**Survey boat for small waters**

**Who needs it and why**
- Small survey firms and university water groups map the beds of lakes, ponds and slow rivers. Today that takes a crewed boat and two people.
- They need an unmanned depth-survey boat that one person carries to the bank and launches.

**What it must do**
- Follow GPS waypoints, or a hand controller over a 2.4 GHz link.
- Survey for 2 hours at 0.9 m/s or more, on a 24 V supply. Recharge overnight.
- Turn round at the end of a survey line within about its own length.
- Carry a 4 kg payload, in a box of 175 × 105 × 90 mm, with 12 V and 5 V at 0.8 A each.
- Let the user change payload and battery on the bank without tools.

**Size and mass**
- At most 850 × 520 mm, and 300 mm high with the antenna off.
- 8 kg with battery, without payload.

**Surroundings**
- Fresh water, −10 to 30 °C, IP64.
- Float in 150 mm of water when loaded. Land on gravel without damage to anything that turns.
- Stay afloat with its payload when swamped.

**Must fit**
- The chosen echo sounder: M50 × 2 stem, 75 mm flange outside the hull, 38 mm high inside, looking straight down.
- A 2.4 GHz whip antenna with an N plug (5/8-24 thread).

**Making and service**
- 60 boats a year, at a middle price: cost matters, but a lost boat costs more.
- The maker is a small boatbuilding and fitting-out workshop. It can't pay for steel moulds, and two fitters assemble everything with hand tools.
- Wearing parts of the drive must be renewable with ordinary tools.

**Design reasoning**

**What the water asks for**

The energy comes first. Two hours on 24 V with a 24 Ah pack is 576 Wh, so the boat may draw 288 W on average. Such a pack is about 200 × 104 × 76 mm and weighs 3 kg. With the 4 kg payload, it is over half of the loaded boat, so these two lumps decide the layout.

A catamaran would be steady, but neither pack nor payload fits into a slim hull. They would ride in a third box above the water, with more seams. I choose one hull with a central keel and a sponson on each side, 740 × 460 mm. The pack lies low across the middle and the sponsons give the stability. The sounder sits in a flat pad on the keel. Its face is about 8 mm higher than the sponsons' lowest line, so a flat beach doesn't touch it.

For propulsion I compare one propeller and a rudder with two propellers. One propeller with the same disc area as two of 65 mm needs 65 × √2 = 92 mm, which costs 27 mm of depth. A rudder also does little at walking pace. Two propellers 300 mm apart steer by their difference: 15 N ahead on one side and astern on the other gives 2 × 15 × 0.15 = 4.5 N·m with no way on. There is no rudder.

**Keeping motors dry and cool**

Motors in pods would shed heat well, but they'd be wet, exposed to gravel, and have their leads outside. I put them inside the sponsons, each with a 6 mm stainless shaft sloping 6° down aft. The price is a shaft seal and a hot motor in a closed hull.

I count on about 20 N of thrust a side. From a 65 mm disc that takes at least 20^1.5 / √(2 × 1000 × 0.0033) = 35 W. A 42 mm outrunner at its rated 0.3 N·m and 4,200 rpm gives 0.3 × 440 = 132 W, which leaves room for a small propeller's poor efficiency. At 200 rpm per volt it turns at propeller speed, so there is no gearbox. Peak torque is 0.45 N·m, at 9.5 A; the speed controllers are rated 30 A and the coupling 1.6 N·m. The weakest turned section in the torque's path is the 4 mm clip groove: 16 × 450 / (π × 4³) = 36 MPa. With about 2.5 for its sharp corners that is 90, under the 118 or so at which stainless 316 yields in shear.

An Oldham coupling passes no thrust to the motor. Going ahead, a cone on the shaft pushes a collar, the collar pushes a 625 ball bearing, and a bent keeper holds the bearing's outer ring. Going astern, a clip pulls the bearing against its shoulder. Motor pilot, bearing, seal and stern tube must share one line, so one aluminium mount is milled with all four seats in a single set-up. The stern tube is full of grease, fed just behind the seal. Any leak past the seal drains through a weep hole before it reaches the bearing, and runs onto a leak probe.

For cooling, a turned aluminium plug runs from the mount through bed, hull and skid into the water. I estimate 0.35 W/K, which at 12 W of heat holds the motor near 65 °C on a 30 °C day; to be measured. This works only afloat, so the controller derates at 80 °C.

Each propeller turns in a printed nylon ring with a 7 mm wall and a 2.5 mm tip gap. If the whole loaded boat, 127 N, stands on one ring, it closes by 0.149 × 127 × 38.5³ / (1,700 × 858) = 0.7 mm. Bonded skids take the wear under the sponsons and the forward keel.

**Two shells and the seam between them**

Injection moulds are out at 60 a year. Hand-laid glass fibre needs little tooling, but hours of labour for each shell. I vacuum-form hull, deck and lid from ASA, with 2.5 mm walls, over male tools. That asks for draft on every wall and generous radii. The many small odd-shaped pieces are printed in nylon PA12, which needs no tooling. Brackets are laser-cut and bent aluminium.

Gluing the shells together would seal best, but the drives would be out of reach. Screws from above would put ten holes in the flat deck, where spray collects. So ten M4 screws go up from below, through bosses on the hull's sides and stern, into printed posts bonded under the deck. But the four aftmost holes, 120 mm up, lie about 3 mm under the estimated loaded waterline. These bosses must be raised, or their rubber seals proved under water, before release. A hollow sponge cord, 9 mm across, is squeezed to 6 mm in the rim. At 0.1 N/mm over about 2.05 m it pushes with 205 N, some 20 N a post and 26 N at the worst. It never lets up, so the bond's creep has to be tested. Each post has a pad that laps up a deck wall, so that the bond works mainly in shear.

**One hatch for pack and payload**

Two hatches would mean two gaskets. One opening of 220 × 120 mm passes the pack. The pack slides forward on runners, under two rails of the tray that hold it down if the boat rolls over. The payload is strapped ashore to a slide, which goes in behind the pack. A chock with two thumb screws locks both. The drawback is that the payload must come out before the pack does, so a charge socket in the stern saves that for most days.

The lid squeezes a 4 mm sponge gasket to 2.6 mm. That takes about 73 N, from one quarter-turn latch and two hinges. A printed box under the lid carries the latch's pull out to the corners.

**Leads, and the order of building**

The speed controllers are screwed to the tray's sides, which cool them. Leads leave the boards through gates in a splash hood and run in clips outside the tray, clear of the sliding pack. The GNSS receiver lies under the cabin's crown, away from the heavy leads; the radio hangs under a finned heat sink. The deck's leads part at two plugs under the hatch.

Skids and sounder go on first. Then come the drives; the adhesive of bed and plug sets only once the stern tube has lined them up. Bearers, socket panel, tray, leads, hood, pack and slide follow. The deck is fitted out on the bench, lowered on, and screwed from below. For service, a bush draws out of its tube once propeller and pin are off. Seal and bearing need the deck off.

**Check against the brief**

- Size: met, 740 × 460 mm, and about 272 mm high over the antenna's socket.
- Sounder and antenna: the fit is met. The keel's pad is level and wider than the 75 mm flange, the tray lies 57 mm above it, and the deck carries an N socket. Afloat, 1.2° of trim tilts the beam, 0.2 m at 10 m of depth, so the log must be corrected for pitch.
- Mass: missed. My tally is about 9.0 kg, of which the pack is 3.0 and the drives are 1.15. Thinner shells would be the way down, at the cost of the seam's stiffness. I'd rather cut the pack: if the speed test shows a mean draw of 140 W or less for the whole boat, with the payload's supply in use, 350 Wh will do and leave a fifth for cold and ageing. A pack of about 3.0 × 350 / 576 = 1.8 kg brings the boat to about 7.8 kg, to be weighed. If it draws more, I must ask the buyer whether 9.0 kg is still one person's load.
- Payload: the bay takes 4 kg and up to 198 × 120 × 100 mm, so the box fits. Between its runners the slide sees at most 40 × 132 / (4 × 54) = 24 MPa, of 193. 12 V and 5 V at 1 A each: met.
- Changes without tools: met, in the order given above.
- 2 hours at 0.9 m/s: to be tested. Both motors at rated load would take 2 × (132 W + 12 W of heat) = 288 W, with nothing left for the electronics. With a fifth kept for cold and ageing, the whole boat may draw 576 × 0.8 / 2 = 230 W; above that, the propellers must change.
- Charging: met, 24 Ah / 5 A = 4.8 h plus the final taper.
- Turning, waypoints and hand control: provided for, to be tested afloat.
- 150 mm of water: I estimate 123 mm at the stern when loaded, with 1.2° of trim by the stern. To be tested.
- Landing on gravel: guards and skids provided, to be tested. On a sloping beach the forward keel touches first, and bare it would wear, so it has a skid too. This thins from 4 mm to 0.8 mm aft, to leave little step ahead of the sounder; whether it sheds bubbles over the sounder is to be tested. The bare keel behind it lies about 4 mm or more above the sponsons, but a stone can still reach it; if landing marks it, the skid must run further aft.
- IP64 and −10 to 30 °C: to be tested.
- Swamped: with two inflatable bags of 3 l, the boat would have 13.3 l against 12.9 kg. That is thin, and it fails if a bag is flat. So closed-cell foam of 7.6 l hangs from the deck instead: 3 l along each side, 0.46 l under each of these in the sponson, ahead of the motor, and 0.65 l over the pack. At 30 g a litre it weighs 0.1 kg more than bags. With 1.7 l of foam in bow and cabin and 5.6 l in the boat's own parts, that makes 14.9 l against 13.0 kg. The side blocks pass the pack's leads by only 1 mm, so these must be laid straight. To be tested.
- Service with ordinary tools: met for propeller and bush. Seal and bearing come out toward the motor, with the deck off; to be tested. Mount and stern tube are bonded in and stay in the boat, and the tubes want a stroke of grease after each day's use.
- Making: no steel moulds, met by forming over male tools and printing. Assembly by two fitters with hand tools: to be tried on the first boat.
- Price: not costed; parts and hours must be priced for 60 boats a year before release.

The model below still has the 24 Ah pack. I won't release it until the mass is settled, by the smaller pack or by the buyer's answer.

design.py (build123d, millimetres) builds the pieces and their assembly, and ends with product, the parts list, where each made piece names the folder of its shop programs. Its other words: bodies: what moves as one, the first standing still; joins: how the copies of a body hold; joints: a tree, each at 0 in the pose drawn; after: joints that move first; holds_by: the pair that keeps a setting, or hand, or load; stops: copies that meet at the end of a range; cables: drawn only; order: each copy with the way it comes from, and how far; show: about six seconds of the product at work; in_place: wound, tied or threaded where it sits; carries: the load of its use; yearly: how many are made in a year; spec: the ratings, loads, sizes and flows of such a product; drives: what moves each axis; tools: tool points with their payload; balances: it walks, flies, swims or balances. Part 1 of 4:

FILE: design.py
"""Portable autonomous bathymetric survey boat. z is up, the bow points to -y, port is +x."""
import functools
import math
from bisect import bisect

from build123d import *


# ---------------------------------------------------------------- shells
LENGTH, BEAM = 740, 460
WALL = 2.5  # of the formed shells
EDGE_R, ROOT_R = 5, 3
BOW_R, BOW_START, TIP_R, STERN_R = 450, 20, 20, 21  # the plan: two arcs, parallel sides, a square stern
GLUE, SEAT, BEDDING = 0.2, 0.05, 0.1  # bond line; room on a shell's tool side; film of sealant on its outer side

SEAM_Z, DECK_Z, BEAD_Z = 163, 171, 175
SKIRT_DRAFT, BEAD_W, BEAD_SLOPE = 8, 11, 40
FRONT_Y, FRONT_Z, FRONT_X, FRONT_DRAFT, FRONT_R = -229, 226, 114, 17, 28
CHEEK_ANGLE, CHEEK_DRAFT, FLANK_X, FLANK_DRAFT = 14.5, 15, 149, 18
CROWN_Y, CROWN_Z, CROWN_R, SHOULDER_SLOPE = 68, 260, 700, 7.5
BACK_Y, BACK_Z, BACK_DRAFT, BACK_CORNER_Y, BACK_R = 161, 255, 8, 108, 16
STEP_Y, RECESS_X, RECESS_Y, RECESS_DRAFT, RECESS_R, FLOOR_SLOPE = -180, 75, 24, 25, 12, 1.5
AFT_INSET, AFT_DRAFT, AFT_R, RAMP_Y, AFT_Y, AFT_Z, AFT_SLOPE = 24, 15, 26, -95, 115, 239, 4.5
PEDESTAL_X, PEDESTAL_Y, PEDESTAL_Z, PEDESTAL_R, PEDESTAL_DRAFT = 46, -121, 256, 18, 10

FLANGE_Z, FLANGE_INSET, SIDE_INSET, SIDE_DRAFT = 164, 4.5, 14, 9
FLANGE_R = 3  # where the sheet turns from the tool onto its plate; the flat land under the cord is 4 wide at the bosses
STEM_R, QUARTER_R, CHINE_R = 34, 11, 4.5
COUNTER_Z = 93  # the flat over the propellers
LINES = (  # y, height of the keel, then x and z of tunnel, sponson and chine
    (-375, 200, 26, 220, 46, 240, 70, 262),
    (-350, 141, 26, 160, 46, 180, 70, 204),
    (-325, 94, 28, 116, 46, 137, 66, 160),
    (-300, 66, 32, 96, 50, 108, 74, 137),
    (-270, 49, 38, 85, 62, 90, 100, 129),
    (-230, 37, 48, 80, 80, 74, 133, 120),
    (-170, 29, 60, 78, 106, 56, 167, 110),
    (-100, 29, 70, 74, 126, 40, 191, 101),
    (-20, 29, 74, 72, 139, 25, 204, 92),
    (60, 31, 76, 72, 146, 20, 205, 85),
    (140, 42, 78, 76, 149, 20, 204, 82),
    (200, 60, 80, 83, 150, 23, 204, 88),
    (228, 74, 80, 88, 150, 29, 204, 92),
    *((y, COUNTER_Z, 80, COUNTER_Z, 150, COUNTER_Z, 204, COUNTER_Z) for y in (292, 330, 375)),
)
BOSS_Y, STERN_BOSS_X = (-322, -163, 88, 303), 90  # the two bosses in the transom
BOSS_W, BOSS_INSET, BOSS_DRAFT, BOSS_FLARE, BOSS_Z, BOSS_SLOPE, BOSS_R = 23, 9, 2.5, 16, 123, 27, 3.5
SEAM_SCREW_IN = 6.7  # from the boss's corner, along its floor
POST_W, POST_OUT, POST_IN = 12, 13.8, 29
POST_PAD_T, POST_PAD_OUT, POST_LAP, KEY_HOLE, KEY_PITCH = 2.5, 18, 34, 5, 20  # each post's pad lies under the deck and laps up a wall
AFTER_PAD_L, CHEEK_PAD_L, CHEEK_PAD_AT, YOKE_LAP_L, BOW_POSTS = 36, 80, 87, 140, 4
KNEE_X, KNEE_T, KNEE_H, WING_L, WING_RIB_T, YOKE_BAR = 60, 6, 10, 70, 3, 22  # ribs from the posts to the laps and along the rim
CORD_D, CORD_BORE, CORD_INSET = 9, 6, 7.5  # hollow sponge, 0.1 N a mm when squeezed to the 6 between bead and flange; drawn into both
SKID_PLAN = ((138, 22), (190, 74), (178, 212), (142, 150))
SKID_NOSE, SKID_WEDGE = 1.5, 0.7  # thickness at the front, and the angle by which it grows
SKID_HOLE, SKID_HOLE_X, SKID_HOLE_Y, SKID_HOLE_PITCH = 5, 171, 135, 25  # three holes, in which the adhesive keys
KEEL_SKID_Y, KEEL_SKID_W, KEEL_SKID_L, KEEL_SKID_TAIL = -145, 30, 250, 1  # the tail's thickness, with the bond line

# ---------------------------------------------------------------- hatch
HATCH_MID, COAMING_W, COAMING_L, COAMING_H, COAMING_R, COAMING_DRAFT = 136, 250, 150, 15.5, 22, 8
OPENING_W, OPENING_L, OPENING_R = 220, 120, 8
GASKET_W, GASKET_T, GASKET_GAP, GASKET_SUNK = 7, 4, 2.6, 0.2  # soft sponge, 15 kPa, squeezed 35%; drawn into coaming and lid
LID_W, LID_L, LID_R, LID_H, LID_DRAFT, LID_OPEN = 268, 162, 27, 7, 5, 115
LID_TOP = COAMING_H + GASKET_GAP + WALL
LINER_W, LINER_FRONT, LINER_END, LINER_H, LINER_T, LINER_LAND = 212, -48, 55, 22, 1.6, 6  # the lid's stiffener
NOTCH_W, NOTCH_Y, NOTCH_HOLE, LINER_PAD, LINER_TOE = 48, 30, 30, 4, 8  # its room for the latch, and its pads under latch and hinges
HINGE_X, HINGE_W, KNUCKLE_D, HINGE_PIN_D, LEAF_T, LONG_LEAF, SHORT_LEAF = 70, 38, 9, 4, 3, 38, 19
STOP_R, STOP_ANGLE = 3.2, 40  # a key on the hinge's pin stops the open lid clear of the power button
LONG_LEAF_HOLE, SHORT_LEAF_HOLE, LEAF_HOLE_X = 33, 14, 11  # screws from inside
LATCH_Y, LATCH_FLANGE_D, LATCH_FLANGE_T = 47, 22, 3
LATCH_D, LATCH_FLATS, LATCH_NUT_H, SPINDLE_D, SPINDLE_SQUARE = 16, 14, 3, 6, 4.5  # M16 double-D housing, for lids up to 4.5 thick
WING_W, WING_H, WING_T = 34, 26, 6
CAM_DEPTH, CAM_REACH, CAM_W, CAM_T, CAM_RAMP, CAM_RISE = GASKET_GAP + 2 * WALL, 22, 14, 3, 5, 2

# ---------------------------------------------------------------- deck fittings
N_THREAD, N_FLATS, N_PITCH, N_LENGTH, N_DEPTH = 15.88, 13.6, 1.058, 18, 18.5  # N connector, 5/8-24 UNEF, with two flats
CUTOUT_PLAY = 0.2  # of a housing in its double-D hole
RING_D, RING_H, COLLAR_D, COLLAR_H, WHIP_D, WHIP_TIP_D, WHIP_TOP = 28, 6, 19.5, 16, 15, 8, 505
SINK_X, SINK_Y, SINK_W, SINK_L, SINK_H, SINK_BASE, FINS, FIN_T, SINK_WELL = 42, 194, 58, 78, 33, 11, 6, 3, 12.7
SINK_HOLES, RADIO_HOLES = (42, 62), (22, 38)
REBATE_W, REBATE_H, SINK_GASKET_T = 4, 2, 3  # sponge, squeezed 30%
RADIO_W, RADIO_L, RADIO_H, PAD_T, WINDOW_GAP, WINDOW_R = 30, 46, 10.5, 0.5, 2, 4
BUTTON_X, BUTTON_D, BUTTON_CAP_D, BUTTON_DEPTH = 123, 19, 25, 30
GNSS_TILT, GNSS_D, GNSS_H, GNSS_TAPE = 1, 54, 15, 0.5
STERN_FITTING_X, STERN_FITTING_UP, VENT_D, DRAIN_D, DRAIN_Z = 50, 25, 12, 12, 111
SP13_D, SP13_FLATS, SP13_DEPTH = 13, 11.6, 20  # charge and payload sockets
# Foam (9.3 l) and the boat's own parts (5.6 l) float the swamped boat with its payload, 13.0 kg in all
FOAM_W, FOAM_H, FOAM_L, FOAM_Y = 65, 80, 185, 50
BOW_FOAM_Y, BOW_FOAM_L, BOW_FOAM_T, BOW_FOAM_MITRE, BOW_FOAM_BEVEL = -243, 180, 60, 37, 27
SIDE_FOAM_X, SIDE_FOAM_W, SIDE_FOAM_FRONT, SIDE_FOAM_END, SIDE_FOAM_Z, SIDE_FOAM_R = 156, 70, -85, 326, 107, 15
SPONSON_FOAM_X, SPONSON_FOAM_W, SPONSON_FOAM_FRONT, SPONSON_FOAM_END, SPONSON_FOAM_GAP = 151, 60, -100, 30, 3  # the gap is over the hull
PACK_FOAM_X, PACK_FOAM_Y, PACK_FOAM_W, PACK_FOAM_L, PACK_FOAM_T = -52.5, 147, 125, 108, 48  # beside the radio

# ---------------------------------------------------------------- drives; stations run aft along the shaft from the guard's middle
PROP_X, PROP_Y, SHAFT_ANGLE = 150, 320, 6
GUARD_R, GUARD_T, GUARD_L = 42, 7, 30
GUARD_PAD_W, GUARD_PAD_L, GUARD_PAD_Y, GUARD_SCREW_X = 36, 28, 4, 12
BACKING_W, BACKING_L, BACKING_T = 90, 40, 6
PROP_D, PROP_PITCH, BLADES, BLADE_ANGLE, HUB_D, HUB_L = 65, 54, 3, 170, 16, 20
BLADE = ((4, 10, 3.6), (16, 21, 3), (28, 31, 2.2), (36, 24, 1.8))  # radius, chord, thickness
SHAFT_D, SHAFT_PLAY, SHAFT_FRONT, SHAFT_SHOULDER, SHAFT_END, FLAT_L, FLAT_DEPTH = 6, 0.08, -199, 7, 19, 8, 0.5
JOURNAL_D, GROOVE_D, GROOVE_W, E_CLIP_D, E_CLIP_T, END_FLOAT = 5, 4, 0.8, 9, 0.7, 0.1  # the shaft's front end, with a clip DIN 6799 4
CONE_ANGLE, CONE_BLEND, CONE_AT = 20, 2, 2.4  # opens the seal's lip and seats the thrust collar; it starts this far behind the bearing
THRUST_D, THRUST_L, THRUST_BORE, THRUST_HUB_D, THRUST_HUB_L = 12.5, 3.5, 5.1, 8, 0.7  # the thrust collar
PIN_D, PIN_HOLE, PIN_L, PIN_AT = 2, 1.99, 12, -8.5
NUT_THREAD, NUT_PITCH, RELIEF_D, RELIEF_W, SHAFT_CHAMFER = 4, 0.7, 3, 2, 0.5
TUBE_D, TUBE_BORE, TUBE_END, TUBE_HOLE, SPIGOT_D, SPIGOT_L, SPIGOT_PLAY = 11, 8, -16, 11.2, 10, 10, 0.04
BUSH_D, BUSH_L, BUSH_PRESS, BUSH_FLANGE_D, BUSH_FLANGE_T, LEAD_IN = 9, 12, 0.06, 13, 1.5, 0.3
BUSH_BORE, BUSH_GROOVE_W, BUSH_GROOVE_TO = 6.1, 1.5, 3.5  # the press closes the bore to 6.04, which leaves 0.12 on the shaft
MOUNT_FRONT, MOUNT_END, MOUNT_W, MOUNT_WALL, MOUNT_TOP = -225, -155, 36, 6, 23
MOUNT_FOOT, MOUNT_FLOOR, TOWER_W, TOWER_L, TOWER_TOP, TOWER_EDGE, MOUTH = -21, -16, 21, 32, 17, 1.5, 0.4
TOWER = MOUNT_END - TOWER_L
MOUNT_HOLES = [(x, z) for x in (-14, 14) for z in (-212, -170)]
BEARING_D, BEARING_W, BEARING_RACES = 16, 5, (8.5, 9.1)  # ball bearing 625
KEEPER_W, KEEPER_L, KEEPER_SLOT, KEEPER_REACH = 32, 12, 13, 7
KEEPER_HOLES = [(x, TOWER + 6.5) for x in (-6, 6)]
COVER_W, COVER_H, COVER_FRONT, COVER_END, COVER_SCREW_X, LOUVRE = 50, 32, -277, -190, 6, (5, 30)
COVER_HOLES = [(s * COVER_SCREW_X, MOUNT_FRONT + MOUNT_WALL / 2) for s in (1, -1)]
COOLER_D, COOLER_L, COOLER_AT, COOLER_HOLE, COOLER_EDGE, COOLER_THREAD, COOLER_DRILL = 19.7, 25, -200, 20, 2, 13, 16
SEAL_D, SEAL_L, SEAL_PRESS = 12, 4, 0.2  # radial shaft seal 6 x 12 x 4
WEEP_ROOM_D, WEEP_ROOM_L, WEEP_D, WEEP_WAY = 13.5, 5, 3.4, (18, 2)  # between bearing and seal; it drains through the bed onto the leak probe
GREASE_THREAD, GREASE_PITCH, GREASE_TAP_L, GREASE_LINE_D, ELBOW_D, ELBOW_H, ELBOW_L = 5, 0.8, 6, 4, 8, 9, 14
BEARING_END = TOWER + BEARING_W
SEAL_AT = BEARING_END + WEEP_ROOM_L
WEEP_AT, GREASE_AT = BEARING_END + WEEP_ROOM_L / 2, (SEAL_AT + SEAL_L + MOUNT_END - SPIGOT_L) / 2
MOTOR_D, MOTOR_L, MOTOR_CIRCLE, MOTOR_PILOT, MOTOR_SHAFT, MOTOR_BASE = 42, 40, 35, 17, 17, 8
COUPLING_D, COUPLING_L, COUPLING_BORE, COUPLING_AT, SET_SCREW_AT, SET_SCREW_L = 15, 23, 7, -203.5, 8, 4
BED_W, PROBE = 38, (12, 9, 5)  # the leak probe's width, height and thickness
RATED_NM, PEAK_NM, TOP_RPM = 0.3, 0.45, 4200  # 6.3 A rated, 9.5 A peak; the speed controllers hold this speed at most

# ---------------------------------------------------------------- inside, all
SOUNDER_Y, SOUNDER_Z, SOUNDER_PAD_R, SOUNDER_PAD_DRAFT = 120, 33, 44, 25
SOUNDER_HOLE, SOUNDER_STEM, SOUNDER_FLANGE, SOUNDER_H = 51, 50, 75, 38
TRAY_Z, TRAY_T, TRAY_W, TRAY_FRONT, TRAY_END, TRAY_LIP, TRAY_BEND_R = 90, 1.52, 207, -207, 195, 34, 2
TRAY_TOP = TRAY_Z + TRAY_T
RUNNER_X, RUNNER_W, RUNNER_T, RUNNER_RAMP = 66, 14, 3, 6  # pack and payload slide on two runners, over the screws' heads and the straps
RUNNER_TOP = TRAY_TOP + RUNNER_T
BATTERY_Y, BATTERY_W, BATTERY_L, BATTERY_H, GLAND_X, GLAND_H, BATTERY_WINDOW = -38, 200, 104, 76, 50, 12, (110, 70)
BUFFER_X, BUFFER_Z, BUFFER_W, BUFFER_L, BUFFER_T, BUFFER_GAP = 80, 28, 12, 60, 3, 2  # soft sponge with a slick face, squeezed 33%: 11 N each
RAIL_W, RAIL_FRONT, RAIL_END, RAIL_WINDOW, RAIL_WINDOW_Z = 16, -70, 22, (60, 28), 54  # the tray's sides turn in over the pack and the slide's wall
RAIL_Y, RAIL_H, WINDOW_CORNER_R = (RAIL_FRONT + RAIL_END) / 2, 2 * TRAY_T + RUNNER_T + BATTERY_H + BUFFER_GAP, 10
PAYLOAD_KG, PAYLOAD_Y, PAYLOAD_L, PAYLOAD_MAT_W, PAYLOAD_MAT_T, BAY_WINDOW = 4, 86, 120, 182, 3, (34, 136)
SLIDE_FRONT, SLIDE_END, SLIDE_NOTCH, SLIDE_SILL, SLIDE_KEY = BATTERY_Y + BATTERY_L / 2 + BUFFER_GAP, 156, 120, 14, 30
BEARER_Y, BEARER_T, BEARER_W, BEARER_SILL, TRAY_SCREW_X, BEARER_NOTCH = (-99, PAYLOAD_Y), 12, 198, 64, 82, (150, 4)
CHOCK_W, CHOCK_T, CHOCK_H, CHOCK_SCREW_X = 120, 12, 12, 45
CLAMP_W, CLAMP_T, CLAMP_LIP, CLAMP_PLAY, CLAMP_END, THUMB_Y = 150, 5, 5, 0.2, 195, 183  # the after chock, at the hatch's front edge
THUMB_D, THUMB_H, THUMB_L = 16, 9.5, 12  # knurled screw DIN 464 M4
STRAP_X, STRAP_W, STRAP_T, SLOT_L, SLOT_W, PULL_LOOP = 38, 25, 1.5, 29, 4, (38, 8)
ESC_Z, ESC_W, ESC_L, ESC_H, ESC_HOLE_Y, LUG_T = 108.5, 28, 56, 12, 33, 2
BOARD_X, BOARD_Y, BOARD_W, BOARD_L, BOARD_T, BOARD_HOLES, BOARD_R, STANDOFF_H = 47, -150, 88, 82, 1.6, (78, 72), 3, 10
BOARD_TOP = TRAY_Z + STANDOFF_H + BOARD_T
HOOD_W, HOOD_L, HOOD_H, HOOD_T, HOOD_HOLES, GATE_W, GATE_H = 192, 90, 64, 1.6, (140, 100), 78, 60
CLIP_W, CLIP_H, CLIP_Y, CLIP_Z = 12, 26, (-60, 40, 132), 95
CLIP_X = (TRAY_W + CLIP_W) / 2
DECK_CLIP_X, DECK_CLIP_Y = -60, 235  # on the floor of the recess
JOINT_Z, BIGHT_Y, OVERHEAD_Z = 116, 217, 222  # the deck's leads plug in under the hatch, turn up, and run on under the deck
POWER_JOINT, SIGNAL_JOINT = (12, 12, 24, 10, 10), (10, 16, 17, 8, 8)  # socket's width, height and length; plug's length in and out
PANEL_Y, PANEL_Z, PANEL_W, PANEL_L, PANEL_T, PANEL_LEG, PANEL_FOOT = 300, 138, 120, 36, 3, 2, 8  # stands under the hatch
NIPPLE_X, NIPPLE_Y, NIPPLE_THREAD, NIPPLE_DEPTH, EAR_W = 70, 291, 8, 18, 18  # grease nipples DIN 71412, on the panel's ears
PACK_PLUG_X, PLUG_GRIP, FUSE_X, PAYLOAD_SOCKET_X, FUSE_BODY, RIM = 40, 0.04, 2, -38, (22, 12, 16), 3
# No two sockets that carry different things take the same plug: XT60, XT30, and JST VH, XH and PH by their number of poles
POWER_SOCKETS = {"battery": (-2, 29), "port": (36, 19), "starboard": (36, 6.5), "charge": (36.5, -7), "button": (36, -19),
                 "control": (-38, -18), "payload": (-39, 13)}
CONTROL_SOCKETS = {"power": (38, -18), "starboard": (-30, 19), "port": (-30, 10), "sounder": (-30, 1), "radio": (-30, -8), "gnss": (-30, -17),
                   "bus": (-30, -25.5), "starboard leak": (-30, 27.5), "port leak": (-19, -34)}
XT60_PITCH, XT60_H, XT30_PITCH, XT30_H, VH_PITCH, XH_PITCH, JST_H = 7.2, 16, 5, 10.7, 3.96, 2.5, 7  # pins apart, height on the board

CLEAR = {3: 3.4, 4: 4.5}
M3_THREAD, M3_DRILL = 6.5, 8  # depths of blind tapped holes
RUBBER_T, RUBBER_GAP, THICK_SEAL_T, THICK_SEAL_GAP = 1.5, 1.25, 2, 1.5  # sealing washers, free and squeezed; thick ones on the hull and on curved faces
POST_SEAL_D, POST_RECESS = 8, 9.6
CLINCH = {3: (4.2, 6.3, 1.5), 4: (5.4, 7.9, 2)}  # hole, body, its height
CLINCH_HOLE = CLINCH[3][0]
INSERT_L = {3: 6, 4: 8}
INSERT_ROOM = 2.5
BUTTON_HEAD = {3: (5.7, 1.65, 2), 4: (7.6, 2.2, 2.5)}  # ISO 7380: head, its height, key
WASHER = {3: (3.2, 7, 0.5), 4: (4.3, 9, 0.8)}

UP = (Align.CENTER, Align.CENTER, Align.MIN)
DOWN = (Align.CENTER, Align.CENTER, Align.MAX)
SIDES = (1, -1)  # port, starboard


def sin(a):
    return math.sin(math.radians(a))


def cos(a):
    return math.cos(math.radians(a))


def tan(a):
    return math.tan(math.radians(a))


def corners(size):
    return [(x * size[0] / 2, y * size[1] / 2) for x in SIDES for y in SIDES]


def facet(point, heading, lean):
    """A wall through point that faces heading (0 is port, -90 the bow) and leans in by lean."""
    return Plane(point, (-sin(heading), cos(heading), 0), (cos(heading) * cos(lean), sin(heading) * cos(lean), sin(lean)))


def sloped(point, rise):
    """A deck through point that rises aft by that angle."""
    return Plane(point, (1, 0, 0), (0, -sin(rise), cos(rise)))


def on(plane, x=0, y=0, z=0):
    return plane.location * Pos(x, y, z)


# ---------------------------------------------------------------- datum planes
FLIP = Rot(180, 0, 0)
FLOOR = sloped((0, FRONT_Y, FRONT_Z), FLOOR_SLOPE)
TRANSOM = facet((0, LENGTH / 2 - SIDE_INSET, FLANGE_Z + WALL), 90, -SIDE_DRAFT)
AFT_DECK = sloped((0, AFT_Y, AFT_Z), -AFT_SLOPE)
RAMP = sloped((0, RAMP_Y, DECK_Z), math.degrees(math.atan2(AFT_Z - DECK_Z, AFT_Y - RAMP_Y)))
FRONT, BACK = facet((0, FRONT_Y, FRONT_Z), -90, FRONT_DRAFT), facet((0, BACK_Y, BACK_Z), 90, BACK_DRAFT)
CHEEKS = [facet((s * FRONT_X, FRONT_Y, FRONT_Z), -90 + s * (90 - CHEEK_ANGLE), CHEEK_DRAFT) for s in SIDES]
STERN = facet((0, LENGTH / 2 - AFT_INSET, DECK_Z), 90, AFT_DRAFT)
HATCH = Plane(on(AFT_DECK, y=HATCH_MID))
LID = HATCH.offset(LID_TOP)
LATCH = Plane(on(LID, y=LATCH_Y))
SINK = Plane(on(FLOOR, SINK_X, SINK_Y))
LEAF_LIFT = LEAF_T / 2 + BEDDING
HINGE_Y = (LEAF_LIFT - BACK.to_local_coords(LID.offset(LEAF_LIFT).origin).Z) / LID.y_dir.dot(BACK.z_dir)
HINGE = Plane(on(LID, y=HINGE_Y, z=LEAF_LIFT))
HINGE_FIXED = Plane(HINGE.origin, BACK.x_dir, BACK.z_dir)
BOSS_FLOOR = facet((-BOSS_INSET - (FLANGE_Z - BOSS_Z) * tan(BOSS_DRAFT), 0, BOSS_Z), 0, BOSS_SLOPE - 90)
SEAM_SCREW = on(BOSS_FLOOR, y=-SEAM_SCREW_IN)
POST_TOP = DECK_Z - WALL - GLUE
PROP_Z = GUARD_R * cos(SHAFT_ANGLE) + GUARD_L / 2 * sin(SHAFT_ANGLE)
SHAFT_WAY, SHAFT_UP = (0, cos(SHAFT_ANGLE), -sin(SHAFT_ANGLE)), (0, sin(SHAFT_ANGLE), cos(SHAFT_ANGLE))
DRIVES = [Plane((s * PROP_X, PROP_Y, PROP_Z), (-1, 0, 0), SHAFT_WAY) for s in SIDES]
UPRIGHT = Rot(-90, 0, 0)  # in a drive's frame: z along the drive's up


def boss_places():
    """Each seam boss, on the edge of the plan with x pointing outboard."""
    places = []
    for y in BOSS_Y:
        turn = math.degrees(math.asin(max(BOW_START - y, 0) / BOW_R))
        x = BEAM / 2 - BOW_R * (1 - cos(turn))
        places += [Location((x, y, 0), (0, 0, -turn)), Location((-x, y, 0), (0, 0, 180 + turn))]
    return places + [Location((s * STERN_BOSS_X, LENGTH / 2, 0), (0, 0, 90)) for s in SIDES]


# Holes in the shells: each place lies on the outer face, with z pointing out.
SEAM_HOLES = [boss * SEAM_SCREW for boss in boss_places()]
GUARD_HOLES = [Pos(s * PROP_X + x * GUARD_SCREW_X, PROP_Y, COUNTER_Z) * FLIP for s in SIDES for x in SIDES]
SINK_SCREWS = [on(SINK, x, y) for x, y in corners(SINK_HOLES)]
LEAF_XS = [s * HINGE_X + x * LEAF_HOLE_X for s in SIDES for x in SIDES]
BACK_HOLES = [on(HINGE_FIXED, x, -SHORT_LEAF_HOLE, -LEAF_LIFT) for x in LEAF_XS]
LID_HOLES = [(x, HINGE_Y + LONG_LEAF_HOLE) for x in LEAF_XS]
ANTENNA = Pos(PEDESTAL_X, PEDESTAL_Y, PEDESTAL_Z)
BUTTON = Pos(BUTTON_X, CROWN_Y, CROWN_Z)
CHARGE, VENT = (on(STERN, -s * STERN_FITTING_X, STERN_FITTING_UP) for s in SIDES)
DRAIN = on(TRANSOM, y=(DRAIN_Z - FLANGE_Z - WALL) / cos(SIDE_DRAFT))
COOLERS = [on(drive, 0, MOUNT_FOOT, COOLER_AT) * UPRIGHT for drive in DRIVES]
COOLER_HOLES = [cooler * Pos(0, 0, -COOLER_L) * FLIP for cooler in COOLERS]
HULL_HOLES = [*((place, CLEAR[4]) for place in SEAM_HOLES + GUARD_HOLES), (DRAIN, DRAIN_D + 0.3)]
DECK_HOLES = [*((place, CLEAR[3]) for place in SINK_SCREWS + BACK_HOLES), (BUTTON, BUTTON_D + 0.5), (VENT, VENT_D + 0.3)]
DECK_CUTOUTS = [(ANTENNA, N_THREAD, N_FLATS), (CHARGE, SP13_D, SP13_FLATS)]
LID_CUTOUT = (Pos(0, LATCH_Y), LATCH_D, LATCH_FLATS)
TUBE_PIERCE, TUBE_PIERCE_L = -75, 40  # the station where a stern tube passes the hull, and the length of its slanting hole
MOTOR_HOLES = corners((MOTOR_CIRCLE * cos(45),) * 2)
TRAY_HOLES = [(s * TRAY_SCREW_X, y) for y in BEARER_Y for s in SIDES]
STANDOFFS = [(s * BOARD_X + x, BOARD_Y + y) for s in SIDES for x, y in corners(BOARD_HOLES)]
HOOD_SCREWS = [(x, BOARD_Y + y) for x, y in corners(HOOD_HOLES)]
ESCS = [Plane((s * TRAY_W / 2, BOARD_Y, ESC_Z), (0, 0, s), (s, 0, 0)) for s in SIDES]
ESC_SCREWS = [on(esc, y=k * ESC_HOLE_Y) for esc in ESCS for k in SIDES]
CHOCK_Y = BATTERY_Y - (BATTERY_L + CHOCK_T) / 2
CHOCK_SCREWS = [(s * CHOCK_SCREW_X, CHOCK_Y) for s in SIDES]
THUMB_SCREWS = [(s * RUNNER_X, THUMB_Y) for s in SIDES]
NIPPLES = [Pos(s * NIPPLE_X, NIPPLE_Y, PANEL_Z) for s in SIDES]
ELBOWS = [on(drive, 0, TOWER_TOP, GREASE_AT) * UPRIGHT for drive in DRIVES]
PACK_PLUG = Pos(PACK_PLUG_X, PANEL_Y, PANEL_Z + XT60_H / 2) * Rot(0, 90, 0)
FUSE, PAYLOAD_SOCKET = Pos(FUSE_X, PANEL_Y, PANEL_Z), Pos(PAYLOAD_SOCKET_X, PANEL_Y, PANEL_Z)
PROBES = [on(drive, 0, MOUNT_FOOT - 1 - PROBE[1] / 2, MOUNT_END) for drive in DRIVES]
GNSS = Pos(0, CROWN_Y, CROWN_Z - CROWN_R) * Rot(-GNSS_TILT, 0, 0) * Pos(0, 0, CROWN_R - WALL - GNSS_TAPE)
DECK_CLIPS = [on(FLOOR, DECK_CLIP_X, DECK_CLIP_Y, -WALL - CLIP_W / 2) * Rot(0, 90, 0),
              Pos(DECK_CLIP_X, CROWN_Y, CROWN_Z - WALL - 3 * SEAT - CLIP_W / 2) * Rot(0, 0, 90) * Rot(0, 90, 0)]
BACKING_Z = COUNTER_Z + WALL + GLUE


# ---------------------------------------------------------------- the skin; t is how far inside the outer face a form lies
def plan(inset, tip=None, quarter=None):
    """The boat's outline, inset from the rim. A quarter of 0 leaves the stern's corners sharp."""
    r, centre, half, stern = BOW_R - inset, BEAM / 2 - BOW_R, BEAM / 2 - inset, LENGTH / 2 - inset
    bow = BOW_START - math.sqrt(r * r - centre * centre)
    with BuildSketch() as s:
        with BuildLine():
            RadiusArc((0, bow), (half, BOW_START), -r)
            Polyline((half, BOW_START), (half, stern), (-half, stern), (-half, BOW_START))
            RadiusArc((-half, BOW_START), (0, bow), -r)
        make_face()
        if quarter != 0:
            fillet(s.vertices().group_by(Axis.Y)[-1], quarter or STERN_R - inset)
        fillet(s.vertices().sort_by(Axis.Y)[0], tip or TIP_R - inset)
    return s.sketch


def creases(part, convex, least=20):
    """The sharp edges of a solid that turn outward (convex) or inward by more than least degrees."""
    sides = {}
    for face in part.faces():
        for edge in face.edges():
            sides.setdefault(edge, []).append((face, edge))
    found = ShapeList()
    for (one, edge), (other, _) in (pair for pair in sides.values() if len(pair) == 2):
        a, b = one.normal_at(edge @ 0.5), other.normal_at(edge @ 0.5)
        if a.get_angle(b) > least and (a.cross(b).dot(edge % 0.5) > 0) == convex:
            found.append(edge)
    return found


def rim_form(t):
    """The flat deck with its bead and skirt."""
    with BuildPart() as p:
        extrude(Plane.XY.offset(SEAM_Z) * plan(t / cos(SKIRT_DRAFT)), BEAD_Z - t - SEAM_Z, dir=(0, 0, 1), taper=SKIRT_DRAFT)
        pan = Plane.XY.offset(BEAD_Z - t) * plan(BEAD_W - t * tan(BEAD_SLOPE / 2))
        extrude(pan, DECK_Z - BEAD_Z, taper=90 - BEAD_SLOPE, mode=Mode.SUBTRACT)
        fillet(p.edges().group_by(Axis.Z)[-1], EDGE_R - t)
        fillet(creases(p.part, False), ROOT_R + t)
    return p.part


def recess_form(t):
    """What the step at the cabin's front and the recess between the shoulders take away."""
    grow = t * tan(45 - RECESS_DRAFT / 2)
    step, back, side = STEP_Y - FRONT_Y + grow, RECESS_Y - FRONT_Y + grow, RECESS_X + grow
    with BuildPart() as p:
        with BuildSketch(FLOOR.offset(-t)):
            Polygon((-BEAM, -50), (BEAM, -50), (BEAM, step), (side, step), (side, back), (-side, back), (-side, step), (-BEAM, step), align=None)
        extrude(amount=40, taper=-RECESS_DRAFT)
        for convex, radius in ((True, RECESS_R + t), (False, RECESS_R - t)):
            inboard = creases(p.part, convex).filter_by_position(Axis.X, -FLANK_X, FLANK_X)
            fillet(inboard.filter_by(lambda e: abs((e % 0.5).Z) > 0.5), radius)
        foot = p.faces().sort_by(Axis.Z)[0].edges()
        fillet(foot.filter_by(lambda e: abs(e.center().X) < BEAM - 1 and e.center().Y > FRONT_Y), ROOT_R + t)
    return p.part


def cabin_form(t):
    """The faceted cabin with its two shoulders."""
    foot, crown_r = DECK_Z - 5, CROWN_R - t
    knee = Vector(CROWN_Y - crown_r * sin(SHOULDER_SLOPE), CROWN_Z - CROWN_R + crown_r * cos(SHOULDER_SLOPE))
    walls = [FRONT, BACK]
    for s, cheek in zip(SIDES, CHEEKS):
        walls += [cheek, facet((s * FLANK_X, 0, CROWN_Z), 90 - s * 90, FLANK_DRAFT),
                  facet((s * FLANK_X, BACK_CORNER_Y, CROWN_Z), 90 - s * 45, FLANK_DRAFT)]
    with BuildPart() as p:
        with BuildSketch(Plane.YZ):
            with BuildLine():
                slope = Line(knee - Vector(250, 250 * tan(SHOULDER_SLOPE)), knee)
                crown = JernArc(knee, slope % 1, crown_r, -2.5 * SHOULDER_SLOPE)
                Polyline(crown @ 1, ((crown @ 1).X, foot), ((slope @ 0).X, foot), slope @ 0)
            make_face()
        extrude(amount=BEAM / 2, both=True)
        for wall in walls:
            split(bisect_by=wall.offset(-t), keep=Keep.BOTTOM)
        for start, end, radius in ((-LENGTH, STEP_Y, FRONT_R), (CROWN_Y, LENGTH, BACK_R), (STEP_Y, CROWN_Y, FRONT_R)):
            upright = p.edges().filter_by(lambda e: abs((e % 0.5).Z) > 0.7)
            fillet(upright.filter_by_position(Axis.Y, start, end), radius - t)
        add(recess_form(t), mode=Mode.SUBTRACT)
        brow = creases(p.part, True).filter_by_position(Axis.Y, STEP_Y - 1, CROWN_Y).filter_by_position(Axis.X, -FRONT_X, FRONT_X)
        fillet(brow.filter_by_position(Axis.Z, FRONT_Z, CROWN_Z), EDGE_R + 1 - t)
        fillet(creases(p.part, True).filter_by_position(Axis.Z, DECK_Z, CROWN_Z + 1), EDGE_R - t)
    return p.part


def aft_form(t):
    """The after deck, which follows the rim, and the ramps that lead up to it."""
    foot = DECK_Z - 5
    outline = plan(AFT_INSET - (DECK_Z - foot) * tan(AFT_DRAFT) + t / cos(AFT_DRAFT), tip=3 * TIP_R - t, quarter=AFT_R - t)
    with BuildPart() as p:
        extrude(Plane.XY.offset(foot) * outline, AFT_Z + 2 - foot, dir=(0, 0, 1), taper=AFT_DRAFT)
        split(bisect_by=RAMP.offset(-t), keep=Keep.BOTTOM)
        split(bisect_by=AFT_DECK.offset(-t), keep=Keep.BOTTOM)
        fillet(p.edges().filter_by(Axis.X).sort_by(Axis.Z)[-1], FRONT_R - t)
        fillet(creases(p.part, True).filter_by_position(Axis.Z, foot + 0.5, CROWN_Z), EDGE_R - t)
    return p.part


def coaming_form(t):
    sunk = 5
    inset = t / cos(COAMING_DRAFT) - sunk * tan(COAMING_DRAFT)
    with BuildPart() as p:
        with BuildSketch(HATCH.offset(-sunk)):
            RectangleRounded(COAMING_W - 2 * inset, COAMING_L - 2 * inset, COAMING_R - inset)
        extrude(amount=COAMING_H + sunk - t, taper=COAMING_DRAFT)
        fillet(p.faces().sort_by(Axis(HATCH.origin, HATCH.z_dir))[-1].edges(), EDGE_R - t)
    return p.part


def pedestal_form(t):
    height, top = PEDESTAL_Z - FRONT_Z + 2, PEDESTAL_R - t * tan(45 - PEDESTAL_DRAFT / 2)
    with BuildPart() as p:
        with Locations(ANTENNA * Pos(0, 0, -t)):
            Cone(top + height * tan(PEDESTAL_DRAFT), top, height, align=DOWN)
        fillet(p.faces().sort_by(Axis.Z)[-1].edges(), EDGE_R - 1 - t)
    return p.part


@functools.cache
def deck_form(t):
    with BuildPart() as p:
        for form in (cabin_form, aft_form, coaming_form, pedestal_form, rim_form):
            add(form(t))
        fillet(creases(p.part, False), ROOT_R + t)
    return p.part


@functools.cache
def faired(rows, at):
    """The row whose first size is at, on curves that pass through the given rows and never overshoot them."""
    rates = [[(v - u) / (b[0] - a[0]) for u, v in zip(a, b)] for a, b in zip(rows, rows[1:])]
    slopes = [rates[0], *([2 * p * q / (p + q) if p * q > 0 else 0 for p, q in zip(a, b)] for a, b in zip(rates, rates[1:])), rates[-1]]
    k = min(max(bisect([r[0] for r in rows], at), 1), len(rows) - 1) - 1
    h = rows[k + 1][0] - rows[k][0]
    u = (at - rows[k][0]) / h
    return [(1 + 2 * u) * (1 - u) ** 2 * a + u * (1 - u) ** 2 * h * p + u * u * (3 - 2 * u) * b + u * u * (u - 1) * h * q
            for a, b, p, q in zip(rows[k], rows[k + 1], slopes[k], slopes[k + 1])]


@functools.cache
def section_z(x, y):
    """A section runs from the keel over the tunnel and the sponson to the chine, and levels out beyond it."""
    _, keel, tx, tz, sx, sz, cx, cz = faired(LINES, y)
    rise = (cz - sz) / (cx - sx)
    return faired(((-tx, tz), (0, keel), (tx, tz), (sx, sz), (cx, cz), (cx + 40, cz + 40 * rise), (BEAM, cz + 80 * rise)), x)[1]


def bottom_z(x, y, t):
    """The height of the bottom, eased over a batten's width."""
    if t:
        across, along = bottom_z(x + 2, y, 0) - bottom_z(x - 2, y, 0), bottom_z(x, y + 2, 0) - bottom_z(x, y - 2, 0)
        return bottom_z(x, y, 0) + t * math.hypot(1, across / 4, along / 4)
    batten = (-6, -2, 2, 6)
    return sum(section_z(abs(x + i), y + j) for i in batten for j in batten) / len(batten) ** 2


@functools.cache
def bottom(t):
    """The bottom as one surface, facing up."""
    net = [[(x, y, bottom_z(x, y, t)) for x in range(-224, 225, 8)] for y in range(-368, 369, 8)]
    face = Face.make_surface_from_array_of_points(net, tol=0.2)
    return face if face.normal_at(0.5, 0.5).Z > 0 else -face


def boss_form(t, depth):
    walls = [facet((-BOSS_INSET, 0, FLANGE_Z), 0, -BOSS_DRAFT), BOSS_FLOOR,
             *(facet((-BOSS_INSET, s * BOSS_W / 2, FLANGE_Z), s * (90 - BOSS_FLARE), -BOSS_DRAFT) for s in SIDES)]
    with BuildPart() as p:
        with Locations((-depth, 0, FLANGE_Z + WALL)):
            Box(depth, 4 * BOSS_W, 100, align=(Align.MIN, Align.CENTER, Align.MAX))
        for wall in walls:
            split(bisect_by=wall.offset(-t), keep=Keep.BOTTOM)
        fillet(p.edges().filter_by(lambda e: e.center().X > 1 - depth and e.center().Z < FLANGE_Z), BOSS_R - t)
    return p.part


def sounder_pad_form(t):
    height, flat = 48, SOUNDER_PAD_R - t * tan(45 - SOUNDER_PAD_DRAFT / 2)
    with BuildPart() as p:
        with Locations((0, SOUNDER_Y, SOUNDER_Z + t)):
            Cone(flat, flat + height * tan(SOUNDER_PAD_DRAFT), height, align=UP)
        fillet(p.faces().sort_by(Axis.Z)[0].edges(), EDGE_R - t)
    return p.part


@functools.cache
def hull_form(t):
    top = FLANGE_Z + WALL
    with BuildPart() as p:
        extrude(plan(SIDE_INSET + t / cos(SIDE_DRAFT), tip=STEM_R - t, quarter=0), top, dir=(0, 0, 1))
        draft(p.faces().filter_by(Plane.XY, reverse=True), Plane((0, 0, top), z_dir=(0, 0, -1)), SIDE_DRAFT)
        fillet(creases(p.part, True).filter_by_position(Axis.Z, 1, FLANGE_Z), QUARTER_R - t)
        split(bisect_by=bottom(t), keep=Keep.TOP)
        fillet(creases(p.part, True, 2).filter_by_position(Axis.Z, 0, FLANGE_Z), CHINE_R - t)
        with Locations(*boss_places()[:2]):
            add(boss_form(t, 56))
        with Locations(*boss_places()[2:]):
            add(boss_form(t, 36))
        add(sounder_pad_form(t))
        fillet(creases(p.part, False, 5), ROOT_R - 1 + t)
    return p.part


def lid_form(t):
    inset = t / cos(LID_DRAFT)
    with BuildPart() as p:
        with BuildSketch(Plane.XY.offset(-LID_H)):
            RectangleRounded(LID_W - 2 * inset, LID_L - 2 * inset, LID_R - inset)
        extrude(amount=LID_H - t, taper=LID_DRAFT)
        fillet(p.faces().sort_by(Axis.Z)[-1].edges(), EDGE_R - t)
    return p.part


def deck_windows():
    """The hatch opening and the radio's window, seen from above: middle, width, length, corner radius."""
    return [(HATCH.offset(COAMING_H - WALL / 2).origin, OPENING_W, OPENING_L, OPENING_R),
            (SINK.origin, RADIO_W + 2 * WINDOW_GAP, RADIO_L + 2 * WINDOW_GAP, WINDOW_R)]


# ---------------------------------------------------------------- formed shells
def knit(outer, inner, end):
    """The wall between two forms that end in one plane, at their top (end = -1) or bottom (0)."""
    outside, inside = outer.faces().sort_by(Axis.Z), inner.faces().sort_by(Axis.Z)
    rim = Face(outside.pop(end).outer_wire(), [inside.pop(end).outer_wire()])
    return Solid(Shell([*outside, *inside, rim]))


def drills(holes):
    with BuildPart() as p:
        for place, d, depth in holes:
            with Locations(place):
                Cylinder(d / 2, depth)
    return p.part


def double_d(d, flats, length):
    """A round with a flat on each side, from z = -length to length."""
    with BuildPart() as p:
        Cylinder(d / 2, 2 * length)
        Box(flats, 2 * d, 2 * length, mode=Mode.INTERSECT)
    return p.part


def cutouts(holes):
    """Double-D holes, which keep a housing from turning."""
    with BuildPart() as p:
        for place, d, flats in holes:
            with Locations(place):
                add(double_d(d + CUTOUT_PLAY, flats + CUTOUT_PLAY, 2 * WALL))
    return p.part


def cooler_ways():
    return drills([(place, COOLER_HOLE, COOLER_L + 4) for place in COOLER_HOLES])


def make_hull():
    with BuildPart() as flanged:
        add(hull_form(0))
        extrude(Plane.XY.offset(FLANGE_Z) * plan(FLANGE_INSET), WALL, dir=(0, 0, 1))
    with BuildPart() as p:
        add(knit(flanged.part, hull_form(WALL), -1))
        fillet(p.faces().sort_by(Axis.Z)[-1].inner_wires()[0].edges(), FLANGE_R)
        add(cooler_ways(), mode=Mode.SUBTRACT)
        add(drills([*((place, d, 4 * WALL) for place, d in HULL_HOLES), (Pos(0, SOUNDER_Y, SOUNDER_Z), SOUNDER_HOLE, 4 * WALL),
                    *((on(drive, z=TUBE_PIERCE), TUBE_HOLE, TUBE_PIERCE_L) for drive in DRIVES)]), mode=Mode.SUBTRACT)
    return p.part


def make_deck():
    with BuildPart() as p:
        add(knit(deck_form(0), deck_form(WALL), 0))
        for middle, width, length, radius in deck_windows():
            with BuildSketch(Plane(middle)):
                RectangleRounded(width, length, radius)
        extrude(amount=8, both=True, mode=Mode.SUBTRACT)
        add(drills([(place, d, 3 * WALL) for place, d in DECK_HOLES]), mode=Mode.SUBTRACT)
        add(cutouts(DECK_CUTOUTS), mode=Mode.SUBTRACT)
    return p.part


def make_lid():
    with BuildPart() as p:
        add(lid_form(0))
        add(lid_form(WALL), mode=Mode.SUBTRACT)
        with Locations(*LID_HOLES):
            Hole(CLEAR[3] / 2)
        add(cutouts([LID_CUTOUT]), mode=Mode.SUBTRACT)
    return p.part


# ---------------------------------------------------------------- printed pieces
def insert_hole(d):
    with BuildPart() as p:
        Cylinder((d + 1) / 2, INSERT_L[d] + INSERT_ROOM, align=DOWN)
    return p.part


def post_leg():
    """In a boss's frame. Its foot stands on the boss's floor, and so sets the squeeze of the seam's cord and of the seal in its recess.
    Its head is bevelled back to the pad, so that no hard corner starts to peel the bond."""
    with BuildPart() as p:
        with Locations((-(POST_OUT + POST_IN) / 2, 0, POST_TOP)):
            Box(POST_IN - POST_OUT, POST_W, POST_TOP - BOSS_Z + 10, align=DOWN)
        fillet(p.edges().filter_by(Axis.Z), 2)
        split(bisect_by=BOSS_FLOOR.offset(-WALL - SEAT), keep=Keep.BOTTOM)
        split(bisect_by=facet((-POST_PAD_OUT, 0, POST_TOP - POST_PAD_T / 2), 0, 45), keep=Keep.BOTTOM)
        with BuildSketch(Plane(SEAM_SCREW).offset(-WALL - THICK_SEAL_GAP)):
            SlotCenterPoint((0, POST_RECESS / 2), (0, 0), POST_RECESS)
        extrude(amount=THICK_SEAL_GAP, mode=Mode.SUBTRACT)
        with Locations(SEAM_SCREW * Pos(0, 0, -WALL - THICK_SEAL_GAP)):
            add(insert_hole(4), mode=Mode.SUBTRACT)
    return p.part


def winged_leg():
    """With a rib along the rim, which spreads its pull over a flat pad."""
    with BuildPart() as p:
        with BuildSketch(Plane.YZ.offset(-(POST_OUT + POST_IN) / 2)):
            with Locations((0, POST_TOP)):
                Trapezoid(WING_L, KNEE_H, math.degrees(math.atan2(2 * KNEE_H, WING_L - 2 * POST_W)), align=(Align.CENTER, Align.MIN), rotation=180)
        extrude(amount=-WING_RIB_T)
        add(post_leg())
    return p.part


def wall_foot(wall, along=0):
    """Where a wall of the deck meets the flat deck, a bond line inside both: x runs along the wall, and y inboard."""
    face = wall.offset(-WALL - GLUE)
    return Plane(face.origin + face.y_dir * ((POST_TOP - face.origin.Z) / face.y_dir.Z) + face.x_dir * along, face.x_dir, (0, 0, 1))


def lapped_pad(lean, reach, length, knees):
    """At a wall's foot: it reaches out under the flat deck, and laps up the wall, where the bond carries the pull in shear.
    The adhesive squeezes through the lap's holes and is spread to a head behind each, which keys it to the nylon."""
    t, r, tip = POST_PAD_T, ROOT_R + WALL + GLUE, POST_LAP * tan(lean)
    heel, back = (t * tan(45 - lean / 2), -t), tip + t / cos(lean)
    face = [(back, POST_LAP), (tip, POST_LAP), (0, 0), (-reach, 0)]
    with BuildPart() as p:
        with BuildSketch(Plane.YZ) as pad:
            Polygon(*face, (-reach, -t), heel, align=None)
            fillet(pad.vertices().sort_by_distance((0, 0))[0], r)
            fillet(pad.vertices().sort_by_distance(heel)[0], r + t)
        extrude(amount=length / 2, both=True)
        with Locations(Rot(90 - lean, 0, 0) * Pos(0, POST_LAP / 2 + KEY_HOLE / 2)), GridLocations(KEY_PITCH, 0, 2 * round(length / KEY_PITCH / 2 - 0.1), 1):
            Cylinder(KEY_HOLE / 2, 4 * t, mode=Mode.SUBTRACT)
        for x, out in knees:
            with BuildSketch(Plane.YZ.offset(x)) as knee:
                Polygon(*face[:-1], (-out, 0), (-out, -KNEE_H), (heel[0], -KNEE_H), (back, 0), align=None)
                fillet(knee.vertices().sort_by_distance((0, 0))[0], r)
            extrude(amount=KNEE_T / 2, both=True)
    return p.part


def inboard_of_pads():
    return extrude(plan(POST_PAD_OUT, tip=STEM_R - WALL - 2), CROWN_Z, dir=(0, 0, 1), mode=Mode.PRIVATE)


def make_seam_post_yoke():
    """The two foremost posts on one frame, which lies under the whole foredeck and laps up the cabin's front."""
    foot = wall_foot(FRONT)
    post = (boss_places()[0] * Pos(-(POST_OUT + POST_IN) / 2, 0)).position
    aft = foot.origin.Y - YOKE_BAR / 2
    with BuildPart() as p:
        with BuildSketch(Plane.XY.offset(POST_TOP)) as frame:
            add(plan(POST_PAD_OUT, tip=STEM_R - WALL - 2))
            split(bisect_by=Plane.XZ.offset(-aft), keep=Keep.TOP)
            fillet(frame.vertices().group_by(Axis.Y)[-1], EDGE_R)
            with Locations((0, (post.Y + aft) / 2)):
                RectangleRounded(2 * KNEE_X - YOKE_BAR, aft - post.Y - YOKE_BAR, EDGE_R, mode=Mode.SUBTRACT)
            with Locations(*((s * (KNEE_X + YOKE_BAR), aft - YOKE_BAR / 2) for s in SIDES), *((s * YOKE_BAR / 2, post.Y - YOKE_BAR) for s in SIDES)):
                Circle(KEY_HOLE / 2, mode=Mode.SUBTRACT)
        extrude(amount=-POST_PAD_T)
        with Locations((0, post.Y, POST_TOP)):
            Box(2 * post.X, WING_RIB_T, KNEE_H, align=DOWN)
        with Locations(foot):
            add(lapped_pad(FRONT_DRAFT, YOKE_BAR / 2, YOKE_LAP_L, [(s * KNEE_X, foot.origin.Y - post.Y) for s in SIDES]))
        with Locations(*boss_places()[:2]):
            add(winged_leg())
    return p.part


def make_port_seam_post():
    """Its pad spans the side deck from the rim to the cabin's cheek."""
    foot, boss = wall_foot(CHEEKS[0], CHEEK_PAD_AT), boss_places()[2]
    out = -foot.to_local_coords((boss * Pos(-(POST_OUT + POST_IN) / 2, 0)).position).Y
    with BuildPart() as p:
        with Locations(foot):
            add(lapped_pad(CHEEK_DRAFT, 2 * out, CHEEK_PAD_L, [(0, out)]))
        add(inboard_of_pads(), mode=Mode.INTERSECT)
        with Locations(boss):
            add(winged_leg())
    return p.part


def make_starboard_seam_post():
    with BuildPart() as p:
        mirror(make_port_seam_post(), about=Plane.YZ)
    return p.part


def make_after_seam_post():
    """In a boss's frame; it laps up the after deck's wall."""
    foot = wall_foot(facet((-AFT_INSET, 0, DECK_Z), 0, AFT_DRAFT))
    reach = -foot.origin.X - POST_PAD_OUT
    with BuildPart() as p:
        with Locations(foot):
            add(lapped_pad(AFT_DRAFT, reach, AFTER_PAD_L, [(0, reach)]))
        add(post_leg())
    return p.part

def skid(side):
    """A wedge under the sponson, which takes the wear of beaching."""
    sole = Pos(side * SKID_NOSE, 0, -SKID_NOSE) * bottom(0).rotate(Axis((0, SKID_PLAN[0][1], 0), (1, 0, 0)), -SKID_WEDGE)
    with BuildPart() as p:
        with BuildSketch() as outline:
            Polygon(*[(side * x, y) for x, y in SKID_PLAN][::side], align=None)
            fillet(outline.vertices(), ROOT_R)
        extrude(amount=COUNTER_Z)
        split(bisect_by=Pos(0, 0, -GLUE) * bottom(0), keep=Keep.BOTTOM)
        split(bisect_by=sole, keep=Keep.TOP)
        add(cooler_ways(), mode=Mode.SUBTRACT)
        with Locations((side * SKID_HOLE_X, SKID_HOLE_Y, 0)), GridLocations(0, SKID_HOLE_PITCH, 1, 3):
            Cylinder(SKID_HOLE / 2, COUNTER_Z, align=UP, mode=Mode.SUBTRACT)
    return p.part


def make_port_skid():
    return skid(1)


def make_starboard_skid():
    return skid(-1)


def make_keel_skid():
    """Under the forward keel, which touches a sloping beach first. It thins aft, to leave little step ahead of the sounder."""
    sole = Pos(0, 0, -KEEL_SKID_TAIL) * bottom(0).rotate(Axis((0, KEEL_SKID_Y + KEEL_SKID_L / 2, 0), (1, 0, 0)), SKID_WEDGE)
    with BuildPart() as p:
        with BuildSketch():
            with Locations((0, KEEL_SKID_Y)):
                RectangleRounded(KEEL_SKID_W, KEEL_SKID_L, ROOT_R)
        extrude(amount=COUNTER_Z)
        split(bisect_by=Pos(0, 0, -GLUE) * bottom(0), keep=Keep.BOTTOM)
        split(bisect_by=sole, keep=Keep.TOP)
        with Locations((0, KEEL_SKID_Y, 0)), GridLocations(0, KEEL_SKID_L / 3, 1, 3):
            Cylinder(SKID_HOLE / 2, COUNTER_Z, align=UP, mode=Mode.SUBTRACT)
    return p.part


def motor_bed(drive):
    """Bonded into the sponson; its top lies parallel to the shaft. A way in it leads from the mount's weep hole to the leak probe."""
    with BuildPart() as p:
        with BuildSketch(Plane(on(drive, y=MOUNT_FOOT, z=(MOUNT_FRONT + MOUNT_END) / 2) * UPRIGHT)):
            RectangleRounded(BED_W, MOUNT_END - MOUNT_FRONT, ROOT_R)
        extrude(amount=-40)
        split(bisect_by=Pos(0, 0, GLUE) * bottom(WALL), keep=Keep.TOP)
        with Locations(*(on(drive, x, MOUNT_FOOT, z) * UPRIGHT for x, z in MOUNT_HOLES)):
            Cylinder(2, INSERT_L[3] + 1, align=DOWN, mode=Mode.SUBTRACT)
        with Locations(on(drive, 0, MOUNT_FOOT, COOLER_AT) * UPRIGHT):
            Cylinder(COOLER_HOLE / 2, 2 * COOLER_L, align=DOWN, mode=Mode.SUBTRACT)
        with Locations(on(drive, 0, MOUNT_FOOT, BEARING_END)):
            Box(*WEEP_WAY, TOWER_L, align=(Align.CENTER, Align.MAX, Align.MIN), mode=Mode.SUBTRACT)
    return p.part


def make_port_motor_bed():
    return motor_bed(DRIVES[0])


def make_starboard_motor_bed():
    return motor_bed(DRIVES[1])


def bearer(y):
    """Bonded across both tunnels; bilge water passes under its sill."""
    with BuildPart() as p:
        with BuildSketch(Plane((0, y, BEARER_SILL))):
            RectangleRounded(BEARER_W, BEARER_T, ROOT_R)
        extrude(amount=TRAY_Z - BEARER_SILL)
        split(bisect_by=Pos(0, 0, GLUE) * bottom(WALL), keep=Keep.TOP)
        with BuildSketch(Plane.XZ.offset(-y)):
            with Locations((0, (BEARER_SILL + TRAY_Z - BEARER_NOTCH[1]) / 2)):
                SlotOverall(80, 12)
        extrude(amount=BEARER_T, both=True, mode=Mode.SUBTRACT)
        with Locations(*((s * TRAY_SCREW_X, y, TRAY_Z) for s in SIDES)):
            add(insert_hole(4), mode=Mode.SUBTRACT)
    return p.part


def make_fore_bearer():
    """Notched for the nuts under the tray."""
    with BuildPart() as p:
        add(bearer(BEARER_Y[0]))
        with Locations((0, BEARER_Y[0], TRAY_Z)):
            Box(BEARER_NOTCH[0], 2 * BEARER_T, BEARER_NOTCH[1], align=DOWN, mode=Mode.SUBTRACT)
    return p.part


def make_aft_bearer():
    return bearer(BEARER_Y[1])


def make_propeller_guard():
    top, ring = COUNTER_Z - PROP_Z - BEDDING, Plane(z_dir=SHAFT_WAY, x_dir=(-1, 0, 0), origin=(0, 0, 0))
    with BuildPart() as p:
        with Locations(ring):
            Cylinder(GUARD_R, GUARD_L)
        fillet(p.edges().filter_by(GeomType.CIRCLE), 1)
        with BuildSketch(Plane.XY.offset(top)):
            with Locations((0, GUARD_PAD_Y)):
                RectangleRounded(GUARD_PAD_W, GUARD_PAD_L, EDGE_R)
        extrude(amount=-GUARD_R / 2)
        with Locations(ring):
            Cylinder(GUARD_R - GUARD_T, 2 * GUARD_L, mode=Mode.SUBTRACT)
        fillet(p.edges().filter_by(GeomType.CIRCLE).filter_by(lambda e: abs(e.radius - GUARD_R + GUARD_T) < 0.01), 1)
        with Locations(*((s * GUARD_SCREW_X, 0, top) for s in SIDES)):
            add(insert_hole(4), mode=Mode.SUBTRACT)
    return p.part


def make_guard_backing():
    """Bonded inside the counter. It spreads a grounding's knock, so that the guard gives way before the hull."""
    with BuildPart() as p:
        with BuildSketch():
            RectangleRounded(BACKING_W, BACKING_L, EDGE_R)
            with GridLocations(2 * GUARD_SCREW_X, 0, 2, 1):
                Circle(CLEAR[4] / 2, mode=Mode.SUBTRACT)
        extrude(amount=BACKING_T)
    return p.part


def make_port_propeller():
    """Three left-handed blades of constant pitch. The pocket in the hub's front takes the drive pin and keeps it in."""
    with BuildPart() as blade:
        for r in range(BLADE[0][0], BLADE[-1][0] + 1, 4):
            _, chord, thickness = faired(BLADE, r)
            with BuildSketch(Plane.YZ.offset(r)):
                Ellipse(chord / 2, thickness / 2, rotation=-math.degrees(math.atan(PROP_PITCH / (2 * math.pi * r))))
        loft()
        Cylinder(PROP_D / 2, HUB_L, mode=Mode.INTERSECT)
    with BuildPart() as p:
        Cylinder(HUB_D / 2, HUB_L)
        fillet(p.edges().sort_by(Axis.Z)[-1], 1.5)
        with PolarLocations(0, BLADES, start_angle=BLADE_ANGLE):
            add(blade.part)
        Hole(CLEAR[NUT_THREAD] / 2)
        with Locations((0, 0, -HUB_L / 2)):
            Cylinder(SHAFT_D / 2 + 0.1, HUB_L / 2 + SHAFT_SHOULDER + 0.5, align=UP, mode=Mode.SUBTRACT)
            Cone(SHAFT_D / 2 + 0.6, SHAFT_D / 2, 0.6, align=UP, mode=Mode.SUBTRACT)
            Box(PIN_D + 0.2, PIN_L + 0.4, PIN_AT + (PIN_D + HUB_L) / 2, align=UP, mode=Mode.SUBTRACT)
    return p.part


def make_starboard_propeller():
    with BuildPart() as p:
        mirror(make_port_propeller(), about=Plane.YZ)
    return p.part


def make_battery_chock():
    """The pack's front stop, notched for its strap."""
    with BuildPart() as p:
        with BuildSketch():
            RectangleRounded(CHOCK_W, CHOCK_T, 2)
            with GridLocations(2 * CHOCK_SCREW_X, 0, 2, 1):
                Circle(CLEAR[3] / 2, mode=Mode.SUBTRACT)
            with GridLocations(0, CHOCK_T, 1, 2):
                RectangleRounded(STRAP_W + 15, 3 * STRAP_T, 1, mode=Mode.SUBTRACT)
        extrude(amount=CHOCK_H)
        chamfer(p.faces().sort_by(Axis.Z)[-1].outer_wire().edges(), 0.5)
    return p.part


def make_tray_runner():
    """Its after end is ramped, to lead the pack and the slide on."""
    with BuildPart() as p:
        with BuildSketch(Plane.YZ):
            front = BATTERY_Y - BATTERY_L / 2
            Polygon((front, 0), (TRAY_END, 0), (TRAY_END, 1), (TRAY_END - RUNNER_RAMP, RUNNER_T), (front, RUNNER_T), align=None)
        extrude(amount=RUNNER_W / 2, both=True)
        with Locations((0, THUMB_Y, RUNNER_T)):
            Hole(CLINCH[4][0] / 2)
    return p.part


def make_after_chock():
    """Screwed down on the runners by hand, at the hatch. Its rebate stops the slide and holds its tail down, and its key centres it; the slide in turn holds the pack."""
    front = SLIDE_END - CLAMP_LIP
    with BuildPart() as p:
        with BuildSketch():
            with Locations((0, (front + CLAMP_END) / 2)):
                RectangleRounded(CLAMP_W, CLAMP_END - front, EDGE_R)
            with Locations((0, CLAMP_END)):
                RectangleRounded(2 * (RUNNER_X - THUMB_D), CLAMP_END - front, 2 * EDGE_R, mode=Mode.SUBTRACT)
            with Locations(*THUMB_SCREWS):
                Circle(CLEAR[4] / 2, mode=Mode.SUBTRACT)
        extrude(amount=CLAMP_T)
        with BuildSketch(Plane.YZ.offset(SLIDE_KEY / 2 - CLAMP_PLAY)):
            Polygon((front, 0), (SLIDE_END, 0), (SLIDE_END, TRAY_T + CLAMP_PLAY), (front + 1, TRAY_T + CLAMP_PLAY), (front, TRAY_T + 1), align=None)
        rebate = extrude(amount=CLAMP_W, mode=Mode.PRIVATE)
        add([rebate, rebate.mirror(Plane.YZ)], mode=Mode.SUBTRACT)
    return p.part
